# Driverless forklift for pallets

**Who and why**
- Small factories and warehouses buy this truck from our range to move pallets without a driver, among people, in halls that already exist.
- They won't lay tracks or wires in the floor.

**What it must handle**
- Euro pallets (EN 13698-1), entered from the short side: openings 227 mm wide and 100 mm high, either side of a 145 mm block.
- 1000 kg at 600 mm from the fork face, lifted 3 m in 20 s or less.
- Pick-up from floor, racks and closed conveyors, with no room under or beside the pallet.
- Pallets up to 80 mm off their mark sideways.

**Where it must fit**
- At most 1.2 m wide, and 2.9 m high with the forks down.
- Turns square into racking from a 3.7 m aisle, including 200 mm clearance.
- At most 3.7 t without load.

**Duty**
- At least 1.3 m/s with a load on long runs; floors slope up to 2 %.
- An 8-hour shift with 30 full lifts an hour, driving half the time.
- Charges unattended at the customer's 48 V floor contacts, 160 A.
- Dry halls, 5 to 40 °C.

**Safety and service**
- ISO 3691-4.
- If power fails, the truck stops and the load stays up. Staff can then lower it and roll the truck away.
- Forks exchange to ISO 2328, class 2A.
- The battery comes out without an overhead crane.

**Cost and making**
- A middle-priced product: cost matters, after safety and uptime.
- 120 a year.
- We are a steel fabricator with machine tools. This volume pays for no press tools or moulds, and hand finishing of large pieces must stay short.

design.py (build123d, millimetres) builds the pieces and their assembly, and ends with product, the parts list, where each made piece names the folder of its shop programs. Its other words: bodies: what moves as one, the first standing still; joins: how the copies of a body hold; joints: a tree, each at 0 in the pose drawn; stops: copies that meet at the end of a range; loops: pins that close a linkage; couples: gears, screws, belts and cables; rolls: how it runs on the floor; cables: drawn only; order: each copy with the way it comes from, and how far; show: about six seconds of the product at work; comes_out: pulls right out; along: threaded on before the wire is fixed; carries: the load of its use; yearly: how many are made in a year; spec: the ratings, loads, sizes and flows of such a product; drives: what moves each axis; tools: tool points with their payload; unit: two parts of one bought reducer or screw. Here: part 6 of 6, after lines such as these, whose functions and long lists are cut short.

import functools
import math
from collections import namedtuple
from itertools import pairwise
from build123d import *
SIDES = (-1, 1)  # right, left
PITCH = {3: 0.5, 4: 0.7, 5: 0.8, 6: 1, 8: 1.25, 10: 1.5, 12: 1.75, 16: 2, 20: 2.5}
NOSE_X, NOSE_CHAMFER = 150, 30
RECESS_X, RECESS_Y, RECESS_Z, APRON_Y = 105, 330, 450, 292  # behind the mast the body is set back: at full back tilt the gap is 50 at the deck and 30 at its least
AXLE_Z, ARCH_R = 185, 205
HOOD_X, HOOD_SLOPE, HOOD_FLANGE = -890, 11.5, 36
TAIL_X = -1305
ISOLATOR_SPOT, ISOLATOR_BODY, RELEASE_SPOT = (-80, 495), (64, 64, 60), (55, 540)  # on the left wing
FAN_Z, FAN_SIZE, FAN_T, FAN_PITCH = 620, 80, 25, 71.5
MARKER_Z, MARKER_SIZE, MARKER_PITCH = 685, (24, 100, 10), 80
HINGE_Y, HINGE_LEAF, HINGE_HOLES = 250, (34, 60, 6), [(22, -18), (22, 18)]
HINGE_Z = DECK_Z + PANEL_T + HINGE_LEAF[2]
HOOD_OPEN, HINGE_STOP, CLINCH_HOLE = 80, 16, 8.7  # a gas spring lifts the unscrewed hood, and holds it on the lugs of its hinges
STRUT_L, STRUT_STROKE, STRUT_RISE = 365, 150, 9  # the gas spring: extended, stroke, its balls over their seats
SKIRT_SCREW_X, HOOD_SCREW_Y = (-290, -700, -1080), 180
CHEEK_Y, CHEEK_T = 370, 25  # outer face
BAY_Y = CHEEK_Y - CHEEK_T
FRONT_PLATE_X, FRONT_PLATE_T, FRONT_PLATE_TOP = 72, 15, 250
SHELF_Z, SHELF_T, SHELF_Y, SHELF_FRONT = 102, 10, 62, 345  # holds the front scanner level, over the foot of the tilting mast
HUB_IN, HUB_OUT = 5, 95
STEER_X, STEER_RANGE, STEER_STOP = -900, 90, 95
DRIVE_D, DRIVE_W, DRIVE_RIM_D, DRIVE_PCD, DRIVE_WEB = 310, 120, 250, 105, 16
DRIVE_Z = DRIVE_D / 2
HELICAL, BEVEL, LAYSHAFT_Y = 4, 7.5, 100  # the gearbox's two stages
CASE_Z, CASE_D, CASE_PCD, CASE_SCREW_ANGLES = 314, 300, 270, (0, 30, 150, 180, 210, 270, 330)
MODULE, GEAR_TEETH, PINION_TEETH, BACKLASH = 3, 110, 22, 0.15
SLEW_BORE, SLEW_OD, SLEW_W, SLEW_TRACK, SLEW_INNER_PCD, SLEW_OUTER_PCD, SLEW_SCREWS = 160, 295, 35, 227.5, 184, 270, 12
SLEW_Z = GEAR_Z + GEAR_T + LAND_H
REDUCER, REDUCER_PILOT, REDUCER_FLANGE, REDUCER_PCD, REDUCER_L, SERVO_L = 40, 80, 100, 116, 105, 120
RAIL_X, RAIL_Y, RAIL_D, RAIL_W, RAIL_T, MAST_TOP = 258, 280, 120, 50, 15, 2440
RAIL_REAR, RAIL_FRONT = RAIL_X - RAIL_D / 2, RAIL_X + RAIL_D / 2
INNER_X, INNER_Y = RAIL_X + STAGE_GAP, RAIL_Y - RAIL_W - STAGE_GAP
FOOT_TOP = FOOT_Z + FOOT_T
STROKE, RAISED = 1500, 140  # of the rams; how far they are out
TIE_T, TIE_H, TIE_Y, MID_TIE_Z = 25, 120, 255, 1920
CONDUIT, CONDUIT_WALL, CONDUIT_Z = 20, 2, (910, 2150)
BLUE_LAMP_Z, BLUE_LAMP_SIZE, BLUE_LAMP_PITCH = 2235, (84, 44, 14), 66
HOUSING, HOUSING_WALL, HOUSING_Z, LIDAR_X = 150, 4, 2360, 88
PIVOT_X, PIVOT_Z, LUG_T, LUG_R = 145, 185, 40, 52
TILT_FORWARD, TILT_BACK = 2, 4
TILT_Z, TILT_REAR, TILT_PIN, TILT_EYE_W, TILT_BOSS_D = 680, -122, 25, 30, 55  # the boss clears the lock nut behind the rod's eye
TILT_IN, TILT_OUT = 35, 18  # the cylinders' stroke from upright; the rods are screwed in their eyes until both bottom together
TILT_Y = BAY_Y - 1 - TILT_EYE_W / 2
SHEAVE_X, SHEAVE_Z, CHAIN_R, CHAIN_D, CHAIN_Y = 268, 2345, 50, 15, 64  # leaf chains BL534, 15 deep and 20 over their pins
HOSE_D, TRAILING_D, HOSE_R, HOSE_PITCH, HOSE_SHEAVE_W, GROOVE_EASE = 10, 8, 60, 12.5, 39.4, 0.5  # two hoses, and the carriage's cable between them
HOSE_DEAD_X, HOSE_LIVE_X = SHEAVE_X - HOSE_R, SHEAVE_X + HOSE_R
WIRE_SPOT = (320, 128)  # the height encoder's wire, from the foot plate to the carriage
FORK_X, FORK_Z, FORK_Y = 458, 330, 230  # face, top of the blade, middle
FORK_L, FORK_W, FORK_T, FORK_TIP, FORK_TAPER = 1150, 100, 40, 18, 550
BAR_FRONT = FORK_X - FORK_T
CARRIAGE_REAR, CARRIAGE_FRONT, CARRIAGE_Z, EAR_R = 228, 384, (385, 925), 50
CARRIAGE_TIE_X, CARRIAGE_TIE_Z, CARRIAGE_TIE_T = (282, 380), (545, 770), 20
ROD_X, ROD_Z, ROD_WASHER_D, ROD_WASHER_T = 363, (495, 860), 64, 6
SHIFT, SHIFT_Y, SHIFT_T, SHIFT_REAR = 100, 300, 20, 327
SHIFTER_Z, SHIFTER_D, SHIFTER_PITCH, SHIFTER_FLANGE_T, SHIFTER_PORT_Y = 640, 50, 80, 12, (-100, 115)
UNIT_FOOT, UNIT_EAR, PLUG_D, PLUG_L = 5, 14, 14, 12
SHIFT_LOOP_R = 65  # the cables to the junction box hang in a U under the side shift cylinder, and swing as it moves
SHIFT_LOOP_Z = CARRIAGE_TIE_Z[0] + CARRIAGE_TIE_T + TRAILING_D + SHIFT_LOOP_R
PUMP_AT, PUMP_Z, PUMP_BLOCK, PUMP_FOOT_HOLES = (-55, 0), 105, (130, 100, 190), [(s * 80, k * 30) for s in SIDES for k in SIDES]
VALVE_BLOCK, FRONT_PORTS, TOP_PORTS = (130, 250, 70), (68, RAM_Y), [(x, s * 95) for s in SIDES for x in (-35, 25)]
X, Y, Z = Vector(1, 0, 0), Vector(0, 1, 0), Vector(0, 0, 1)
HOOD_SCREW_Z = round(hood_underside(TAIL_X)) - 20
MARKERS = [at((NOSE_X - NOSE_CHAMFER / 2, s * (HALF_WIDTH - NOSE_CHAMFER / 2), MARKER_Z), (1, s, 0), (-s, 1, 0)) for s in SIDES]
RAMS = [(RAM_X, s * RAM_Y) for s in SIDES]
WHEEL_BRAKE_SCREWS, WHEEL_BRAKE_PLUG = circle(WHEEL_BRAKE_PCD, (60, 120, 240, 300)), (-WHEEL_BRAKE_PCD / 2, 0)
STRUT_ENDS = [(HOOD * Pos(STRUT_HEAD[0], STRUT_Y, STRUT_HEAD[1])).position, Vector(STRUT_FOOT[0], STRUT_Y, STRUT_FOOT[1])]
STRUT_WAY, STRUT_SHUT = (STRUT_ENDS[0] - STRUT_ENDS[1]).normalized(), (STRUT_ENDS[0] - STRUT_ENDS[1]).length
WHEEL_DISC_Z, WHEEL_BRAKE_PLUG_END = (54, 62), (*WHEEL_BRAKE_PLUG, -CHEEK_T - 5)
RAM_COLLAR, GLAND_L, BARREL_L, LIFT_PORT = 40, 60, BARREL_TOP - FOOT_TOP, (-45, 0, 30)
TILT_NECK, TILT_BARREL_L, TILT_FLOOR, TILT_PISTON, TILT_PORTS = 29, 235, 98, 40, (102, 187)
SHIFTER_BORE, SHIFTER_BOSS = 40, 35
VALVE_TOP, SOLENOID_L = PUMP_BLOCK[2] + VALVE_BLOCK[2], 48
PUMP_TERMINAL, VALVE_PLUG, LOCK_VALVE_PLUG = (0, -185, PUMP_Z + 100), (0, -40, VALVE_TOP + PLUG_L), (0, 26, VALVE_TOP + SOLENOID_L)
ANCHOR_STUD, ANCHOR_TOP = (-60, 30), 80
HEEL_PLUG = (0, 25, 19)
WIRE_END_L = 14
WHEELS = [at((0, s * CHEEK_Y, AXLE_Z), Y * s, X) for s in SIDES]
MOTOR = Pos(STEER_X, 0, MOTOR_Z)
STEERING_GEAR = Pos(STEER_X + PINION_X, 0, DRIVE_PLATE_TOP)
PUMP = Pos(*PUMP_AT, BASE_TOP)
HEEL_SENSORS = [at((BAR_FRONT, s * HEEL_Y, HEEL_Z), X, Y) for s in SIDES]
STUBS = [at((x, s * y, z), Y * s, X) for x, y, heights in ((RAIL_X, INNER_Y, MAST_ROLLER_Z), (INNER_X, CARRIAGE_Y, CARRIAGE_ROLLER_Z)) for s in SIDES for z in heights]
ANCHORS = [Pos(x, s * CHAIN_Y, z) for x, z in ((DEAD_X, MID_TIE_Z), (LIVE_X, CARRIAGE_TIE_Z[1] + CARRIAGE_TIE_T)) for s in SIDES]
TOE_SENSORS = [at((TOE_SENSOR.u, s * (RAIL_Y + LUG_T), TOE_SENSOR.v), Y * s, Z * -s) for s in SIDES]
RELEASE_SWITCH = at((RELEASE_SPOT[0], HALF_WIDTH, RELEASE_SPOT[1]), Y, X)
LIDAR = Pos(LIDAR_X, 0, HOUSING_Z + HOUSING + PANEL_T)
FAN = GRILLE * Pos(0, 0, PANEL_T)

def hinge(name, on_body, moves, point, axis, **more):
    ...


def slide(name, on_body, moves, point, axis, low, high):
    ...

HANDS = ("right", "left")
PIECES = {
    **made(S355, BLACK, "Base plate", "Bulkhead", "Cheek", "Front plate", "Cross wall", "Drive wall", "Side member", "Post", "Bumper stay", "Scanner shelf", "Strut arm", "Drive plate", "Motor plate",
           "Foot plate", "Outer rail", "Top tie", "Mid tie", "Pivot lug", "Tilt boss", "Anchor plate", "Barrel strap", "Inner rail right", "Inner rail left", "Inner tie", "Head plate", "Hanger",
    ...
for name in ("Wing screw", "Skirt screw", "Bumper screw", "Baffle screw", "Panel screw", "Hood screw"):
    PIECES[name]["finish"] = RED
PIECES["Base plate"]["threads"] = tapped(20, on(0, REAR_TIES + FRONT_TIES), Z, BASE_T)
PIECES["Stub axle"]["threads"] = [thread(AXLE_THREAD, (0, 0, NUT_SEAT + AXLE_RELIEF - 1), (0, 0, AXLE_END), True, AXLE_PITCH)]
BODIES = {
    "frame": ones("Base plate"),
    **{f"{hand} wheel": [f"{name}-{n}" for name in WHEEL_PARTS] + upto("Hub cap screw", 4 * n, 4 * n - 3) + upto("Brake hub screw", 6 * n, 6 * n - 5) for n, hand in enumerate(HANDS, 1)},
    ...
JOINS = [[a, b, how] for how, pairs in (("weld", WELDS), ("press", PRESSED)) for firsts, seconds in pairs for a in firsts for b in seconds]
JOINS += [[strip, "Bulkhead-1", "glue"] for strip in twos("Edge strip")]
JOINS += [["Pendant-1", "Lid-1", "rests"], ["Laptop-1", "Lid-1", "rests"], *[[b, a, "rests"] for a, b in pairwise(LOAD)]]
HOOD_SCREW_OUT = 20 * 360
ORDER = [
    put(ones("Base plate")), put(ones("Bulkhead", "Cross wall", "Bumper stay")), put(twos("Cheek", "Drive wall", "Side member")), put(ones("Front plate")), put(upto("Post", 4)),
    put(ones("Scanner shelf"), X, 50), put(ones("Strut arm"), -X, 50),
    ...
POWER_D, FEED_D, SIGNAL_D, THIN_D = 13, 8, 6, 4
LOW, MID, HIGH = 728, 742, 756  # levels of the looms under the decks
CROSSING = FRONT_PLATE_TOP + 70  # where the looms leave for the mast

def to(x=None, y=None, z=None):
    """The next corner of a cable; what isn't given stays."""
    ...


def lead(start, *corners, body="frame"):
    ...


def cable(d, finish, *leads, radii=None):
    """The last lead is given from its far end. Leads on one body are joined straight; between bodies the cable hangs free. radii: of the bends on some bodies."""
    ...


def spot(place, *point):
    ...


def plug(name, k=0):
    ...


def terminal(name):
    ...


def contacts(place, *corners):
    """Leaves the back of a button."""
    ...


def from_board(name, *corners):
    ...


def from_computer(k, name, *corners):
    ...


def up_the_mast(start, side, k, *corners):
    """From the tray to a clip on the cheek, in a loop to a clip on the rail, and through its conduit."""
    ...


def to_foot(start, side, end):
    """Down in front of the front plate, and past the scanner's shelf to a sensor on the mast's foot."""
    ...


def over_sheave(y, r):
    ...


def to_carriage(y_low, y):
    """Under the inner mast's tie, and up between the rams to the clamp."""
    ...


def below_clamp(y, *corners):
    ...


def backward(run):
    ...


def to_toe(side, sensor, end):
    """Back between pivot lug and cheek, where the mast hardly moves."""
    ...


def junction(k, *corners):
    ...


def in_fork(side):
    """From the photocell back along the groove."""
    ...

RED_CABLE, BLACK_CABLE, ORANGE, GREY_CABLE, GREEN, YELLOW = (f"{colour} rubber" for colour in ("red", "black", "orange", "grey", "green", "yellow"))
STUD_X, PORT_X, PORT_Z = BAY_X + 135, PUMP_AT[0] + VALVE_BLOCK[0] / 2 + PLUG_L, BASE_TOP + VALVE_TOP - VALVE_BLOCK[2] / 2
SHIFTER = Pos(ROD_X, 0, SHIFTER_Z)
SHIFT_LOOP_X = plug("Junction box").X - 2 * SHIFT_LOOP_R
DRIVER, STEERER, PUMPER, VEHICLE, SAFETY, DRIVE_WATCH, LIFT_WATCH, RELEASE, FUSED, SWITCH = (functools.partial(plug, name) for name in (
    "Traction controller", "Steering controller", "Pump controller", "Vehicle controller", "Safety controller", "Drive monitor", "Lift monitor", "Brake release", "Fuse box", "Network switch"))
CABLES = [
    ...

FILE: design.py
    *[cable(SIGNAL_D, YELLOW, lead(spot(wheel, *WHEEL_BRAKE_PLUG_END), to(y=s * (BAY_Y - 28)), to(z=level), to(y=RELEASE(k).Y)), lead(RELEASE(k), to(x=WHEEL_BRAKE_PLUG[0])))
      for s, wheel, k, level in zip(SIDES, WHEELS, (1, 2), (545, 435))],
    cable(THIN_D, YELLOW, contacts(RELEASE_SWITCH, (45, CHEEK_Y + 10, None), to(y=300)), lead(RELEASE(3), to(x=-45), to(z=RELEASE_SPOT[1]))),
    *[to_toe(s, sensor, LIFT_WATCH(k)) for s, sensor, k in zip(SIDES, TOE_SENSORS, (7, 9))],
    cable(SIGNAL_D, YELLOW, *to_foot(lead(LIFT_WATCH(8), to(x=30)), 1, [plug("Height encoder"), to(z=186), (285, SHELF_Y + 10, None), (245, None, 140)])),
    cable(SIGNAL_D, YELLOW, *to_foot(lead(LIFT_WATCH(4), to(x=30)), -1, [plug("Tilt sensor"), to(z=140), (275, -SHELF_Y - 10, None)])),

    # Valves, lamps and fan
    cable(FEED_D, GREY_CABLE, lead(PUMPER(2), to(x=PUMP_AT[0]), to(z=410)), lead(spot(PUMP, *VALVE_PLUG), to(z=390))),
    cable(THIN_D, GREY_CABLE, lead(terminal("fan"), to(z=LOW - 25), (-910, -186, None), to(x=-1102), (None, -40, LOW + 1), to(y=180), (-1180, 250, LOW - 25)), lead(spot(FAN, 0, FAN_SIZE / 2, FAN_T / 2), to(z=LOW - 25))),
    *[cable(THIN_D, GREY_CABLE, from_board(f"{hand} marker", *corners), lead(marker.position, spot(marker, 0, 0, -40)))
      for hand, marker, corners in zip(HANDS, MARKERS, ([to(x=60)], [to(x=25), to(y=270), to(z=540), to(y=420), to(z=MARKER_Z)]))],

    # Mast
    *[up_the_mast(from_board(f"{hand} blue lamp"), s, 1, to(z=CONDUIT_Z[1] + 12), to(y=s * (RAIL_Y + 7), z=BLUE_LAMP_Z - 30), to(z=BLUE_LAMP_Z), to(x=RAIL_X - BLUE_LAMP_SIZE[0] / 2)) for s, hand in zip(SIDES, HANDS)],
    up_the_mast(from_computer(3, "lidar"), -1, 2, to(z=MAST_TOP - TIE_H - 10), to(y=0), to(x=LIDAR_X), to(z=LIDAR.position.Z - 16)),
    *[up_the_mast(start, 1, k, to(z=CONDUIT_Z[1] + rise), to(y=plug(name).Y), to(z=plug(name).Z), plug(name))
      for start, k, rise, name in ((from_board("spot lamp"), 0, 100, "Spot lamp"), (from_computer(2, "camera"), 2, 36, "Obstacle camera"), (from_board("sounder"), 3, 26, "Sounder"))],
    cable(1, "steel", lead((*WIRE_SPOT, FOOT_TOP + 65), to(z=FOOT_TOP + 70), body="mast"),
          lead((*WIRE_SPOT, CARRIAGE_TIE_Z[0] - WIRE_END_L), to(z=CARRIAGE_TIE_Z[0] - WIRE_END_L - 5), body="carriage")),  # the encoder's wire

    # The leaf chains BL534, which are set at the carriage's anchors, and drawn round
    *[cable(CHAIN_D, "blackened steel", lead(spot(dead, 0, 0, ANCHOR_TOP), to(z=MID_TIE_Z + 150), body="mast"), over_sheave(dead.position.Y, CHAIN_R),
            lead(spot(live, 0, 0, ANCHOR_TOP), to(z=CARRIAGE_Z[1]), body="carriage"), radii={"inner mast": CHAIN_R}) for dead, live in zip(ANCHORS, ANCHORS[2:])],

    # Hoses; those of the side shift are thermoplastic, DN5, 210 bar, for bends down to 40
    *[cable(14, BLACK_CABLE, lead((PORT_X, y, PORT_Z), to(x=FRONT_PLATE_X + 45), to(z=FRONT_PLATE_TOP - 40)), lead(spot(Pos(x, y, FOOT_TOP), *LIFT_PORT), to(x=RAIL_REAR - 5), body="mast")) for x, y in RAMS],
    *[cable(12, BLACK_CABLE, lead(spot(PUMP, x, y, VALVE_TOP + PLUG_L), to(z=385), to(y=math.copysign(240, y)), (TILT_REAR + port, math.copysign(TILT_Y - 30, y), None), to(z=460)),
            lead((TILT_REAR + port, math.copysign(TILT_Y, y), TILT_Z - 40), to(z=TILT_Z - 60), body=f"{HANDS[y > 0]} tilt barrel")) for (x, y), port in zip(TOP_PORTS, TILT_PORTS * 2)],
    *[cable(HOSE_D, BLACK_CABLE, lead((PORT_X, s * FRONT_PORTS[0], PORT_Z), to(x=FRONT_PLATE_X + 40), to(z=FRONT_PLATE_TOP - 10)), to_carriage(s * FRONT_PORTS[0], s * HOSE_PITCH), over_sheave(s * HOSE_PITCH, HOSE_R),
            backward(below_clamp(s * HOSE_PITCH, to(z=SHIFTER_Z + 80), (ROD_X, y, None), to(z=SHIFTER_Z + SHIFTER_BOSS))), radii={"frame": 4 * HOSE_D, "mast": 4 * HOSE_D, "inner mast": HOSE_R, "carriage": 4 * HOSE_D})
      for s, y in zip(SIDES, SHIFTER_PORT_Y)],

    # Carriage; its cable is a chain-flex type, for bends of 7.5 diameters in motion
    cable(TRAILING_D, BLACK_CABLE, from_computer(1, "carriage", to(x=86), to(z=620), (None, -20, 520), to(z=RECESS_Z - 10), (FRONT_PLATE_X + 40, None, CROSSING + 40), to(z=FRONT_PLATE_TOP - 10)), to_carriage(-20, 0), over_sheave(0, HOSE_R),
          below_clamp(0, to(z=755), to(x=SHIFT_LOOP_X, z=680), to(z=SHIFT_LOOP_Z)), junction(3, to(z=SHIFT_LOOP_Z)), radii={"inner mast": HOSE_R, "carriage": SHIFT_LOOP_R}),
    # The side shift sensor's lead is tied to that cable behind the cylinder, and swings in the same U
    cable(THIN_D, BLACK_CABLE, lead(spot(SHIFTER, 0, -125, -SHIFTER_BOSS), to(z=585), to(x=HOSE_LIVE_X), to(z=700), to(SHIFT_LOOP_X, -(TRAILING_D + THIN_D) / 2), to(z=SHIFT_LOOP_Z), body="carriage"),
          junction(4, to(z=SHIFT_LOOP_Z))),
    *[cable(SIGNAL_D, BLACK_CABLE, junction(k, to(z=540)), lead(end, to(z=480), body="forks"))
      for k, end in ((1, spot(HEEL_SENSORS[1], *HEEL_PLUG)), (2, plug("Pallet camera")), (5, spot(HEEL_SENSORS[0], *HEEL_PLUG)))],
    *[cable(THIN_D, BLACK_CABLE, junction(k, to(z=600), (BAR_FRONT + 8, s * (FORK_Y - FORK_W / 2 - 10), 560), to(z=FORK_Z - FORK_T / 2), to(x=FORK_X + 15)), in_fork(s)) for s, k in zip(SIDES, (6, 0))],
]

product = {
    "name": "Driverless counterbalanced pallet stacker",
    "yearly": 120,
    "pieces": PIECES,
    "bodies": BODIES,
    "joins": JOINS,
    "joints": [
        *[hinge(f"{hand} wheel", "frame", f"{hand} wheel", (0, s * (CHEEK_Y + HUB_OUT / 2), AXLE_Z), Y) for s, hand in zip(SIDES, HANDS)],
        *[{**hinge(f"{hand} hood screw", "frame", f"{hand} hood screw", (TAIL_X, s * HOOD_SCREW_Y, HOOD_SCREW_Z), -X), "type": "screw", "pitch": PITCH[6], "range": [0, HOOD_SCREW_OUT], "comes_out": True}
          for s, hand in zip(SIDES, HANDS)],
        hinge("hood", "frame", "hood", (HOOD_X, HINGE_Y, HINGE_Z), Y, range=[0, HOOD_OPEN], after={f"{hand} hood screw": HOOD_SCREW_OUT for hand in HANDS}),
        hinge("strut rod", "frame", "strut rod", STRUT_ENDS[1] + Y * STRUT_RISE, Y),
        slide("strut tube", "strut rod", "strut tube", STRUT_ENDS[1] + Y * STRUT_RISE + STRUT_WAY * 100, STRUT_WAY, STRUT_L - STRUT_STROKE - STRUT_SHUT, STRUT_L - STRUT_SHUT),
        hinge("steer", "frame", "steered unit", (STEER_X, 0, SLEW_Z + SLEW_W / 2), Z, range=[-STEER_RANGE, STEER_RANGE]),
        hinge("pinion", "frame", "pinion", STEERING_GEAR.position, Z),
        hinge("steering rotor", "frame", "steering rotor", STEERING_GEAR.position + Z * (REDUCER_L + SERVO_L / 2), Z),
        hinge("traction", "steered unit", "drive wheel", (STEER_X, DRIVE_W / 2, DRIVE_Z), Y),
        hinge("layshaft", "steered unit", "layshaft", (STEER_X, LAYSHAFT_Y, CASE_Z - 30), Z),
        hinge("traction rotor", "steered unit", "traction rotor", MOTOR.position, Z),
        hinge("tilt", "frame", "mast", (PIVOT_X, 0, PIVOT_Z), Y, range=[-TILT_BACK, TILT_FORWARD]),
        *[hinge(f"{hand} tilt barrel", "frame", f"{hand} tilt barrel", (TILT_REAR, s * TILT_Y, TILT_Z), Y) for s, hand in zip(SIDES, HANDS)],
        *[slide(f"{hand} tilt rod", f"{hand} tilt barrel", f"{hand} tilt rod", (NOSE_X - 50, s * TILT_Y, TILT_Z), X, -TILT_IN, TILT_OUT) for s, hand in zip(SIDES, HANDS)],
        slide("lift", "mast", "inner mast", (RAIL_X, 0, TILT_Z), Z, -RAISED, STROKE - RAISED),
        slide("carriage", "inner mast", "carriage", (INNER_X, 0, TILT_Z), Z, -RAISED, STROKE - RAISED),
        slide("side shift", "carriage", "forks", (ROD_X, 0, SHIFTER_Z), Y, -SHIFT, SHIFT),
        # Chains, hoses and rails turn the sheaves and rollers, which are listed as free hinges
        *[hinge(f"{hand} sheave", "inner mast", f"{hand} sheave", (SHEAVE_X, s * CHAIN_Y, SHEAVE_Z), Y) for s, hand in zip(SIDES, HANDS)],
        hinge("hose sheave", "inner mast", "hose sheave", (SHEAVE_X, 0, SHEAVE_Z), Y),
        *[hinge(f"roller {n}", "inner mast" if n < 5 else "carriage", f"roller {n}", (stub * Pos(0, 0, 20)).position, Y) for n, stub in enumerate(STUBS, 1)],
    ],
    "stops": [{"joint": "hood", "at": 0, "between": ["Hood-1", "Tail-1"]}, {"joint": "hood", "at": HOOD_OPEN, "between": ["Hood leaf-1", "Lid leaf-1"]}],
    "loops": [{"between": [f"{hand} tilt rod", "mast"], "at": [RAIL_X, s * TILT_Y, TILT_Z], "axis": [0, 1, 0]} for s, hand in zip(SIDES, HANDS)]
    + [{"between": ["strut tube", "hood"], "at": list(STRUT_ENDS[0] + Y * STRUT_RISE), "axis": [0, 1, 0]}],
    "couples": [
        {"follows": "pinion", "drive": "steer", "ratio": -GEAR_TEETH / PINION_TEETH, "between": ["Pinion-1", "Ring gear-1"]},
        {"follows": "steering rotor", "drive": "pinion", "ratio": REDUCER, "between": ["Steering rotor-1", "Reducer output-1"], "unit": True},
        {"follows": "layshaft", "drive": "traction", "ratio": BEVEL, "between": ["Gearbox layshaft-1", "Gearbox output-1"], "unit": True},
        {"follows": "traction rotor", "drive": "layshaft", "ratio": -HELICAL, "between": ["Gearbox input-1", "Gearbox layshaft-1"], "unit": True},
        {"follows": "carriage", "drive": "lift", "ratio": 1, "cable": True},
    ],
    "rolls": {"along": [1, 0, 0], "wheels": [["right wheel", "Tyre-1"], ["left wheel", "Tyre-2"], ["traction", "Drive tyre-1"]], "driven_by": "traction"},
    "drives": [
        {"joint": "traction", "by": ["Traction stator-1", "Traction rotor-1"], "rated": 290, "peak": 700, "speed": 554, "brake": True},
        {"joint": "steer", "by": ["Steering stator-1", "Steering rotor-1"], "rated": 400, "peak": 800, "speed": 60},
        # Tilt and side shift are rated at 120 bar, and peak at the pump's 140. The lift is rated at 125 bar: 1000 kg takes 101, and up to 123 with the friction of full side shift and the valves' losses.
        # Its own relief valve opens at 130, with 1370 kg on the forks at most; 1530 kg tips the upright truck.
        # Lift and tilt have two cylinders each, of which one is named, and what is called their brake is a load-holding valve
        {"joint": "lift", "by": ["Lift barrel-1", "Lift ram-1"], "rated": 31400, "peak": 32700, "speed": 100, "brake": True},
        {"joint": "tilt", "by": ["Tilt barrel-1", "Tilt rod-1"], "rated": 14900, "peak": 17400, "speed": 2, "brake": True},
        {"joint": "side shift", "by": ["Shift barrel-1", "Shift rod-1"], "rated": 11300, "peak": 13200, "speed": 50, "brake": True},
    ],
    "tools": [{"on": "Fork right-1", "at": [FORK_X + 600, 0, FORK_Z], "payload_kg": 1000}],
    "carries": [{"on": ["Fork right-1", "Fork left-1"], "newtons": 9810}],
    "cables": CABLES,
    "order": ORDER,
    "show": [
        {"move": {"traction": 220}, "seconds": 1.2},
        {"move": {"lift": 800, "tilt": -3}, "seconds": 1.8},
        {"move": {"side shift": 100, "tilt": 0}, "seconds": 0.7},
        {"move": {"side shift": 0, "lift": 0}, "seconds": 1.5},
        {"move": {"traction": 0}, "seconds": 1},
        {"move": {"steer": -90}, "seconds": 0.7},
        {"move": {"steer": 0}, "seconds": 0.5},
    ],
    "spec": {"grams": 2900000, "volts": 48, "watts": 7750, "run_hours": 8},
}
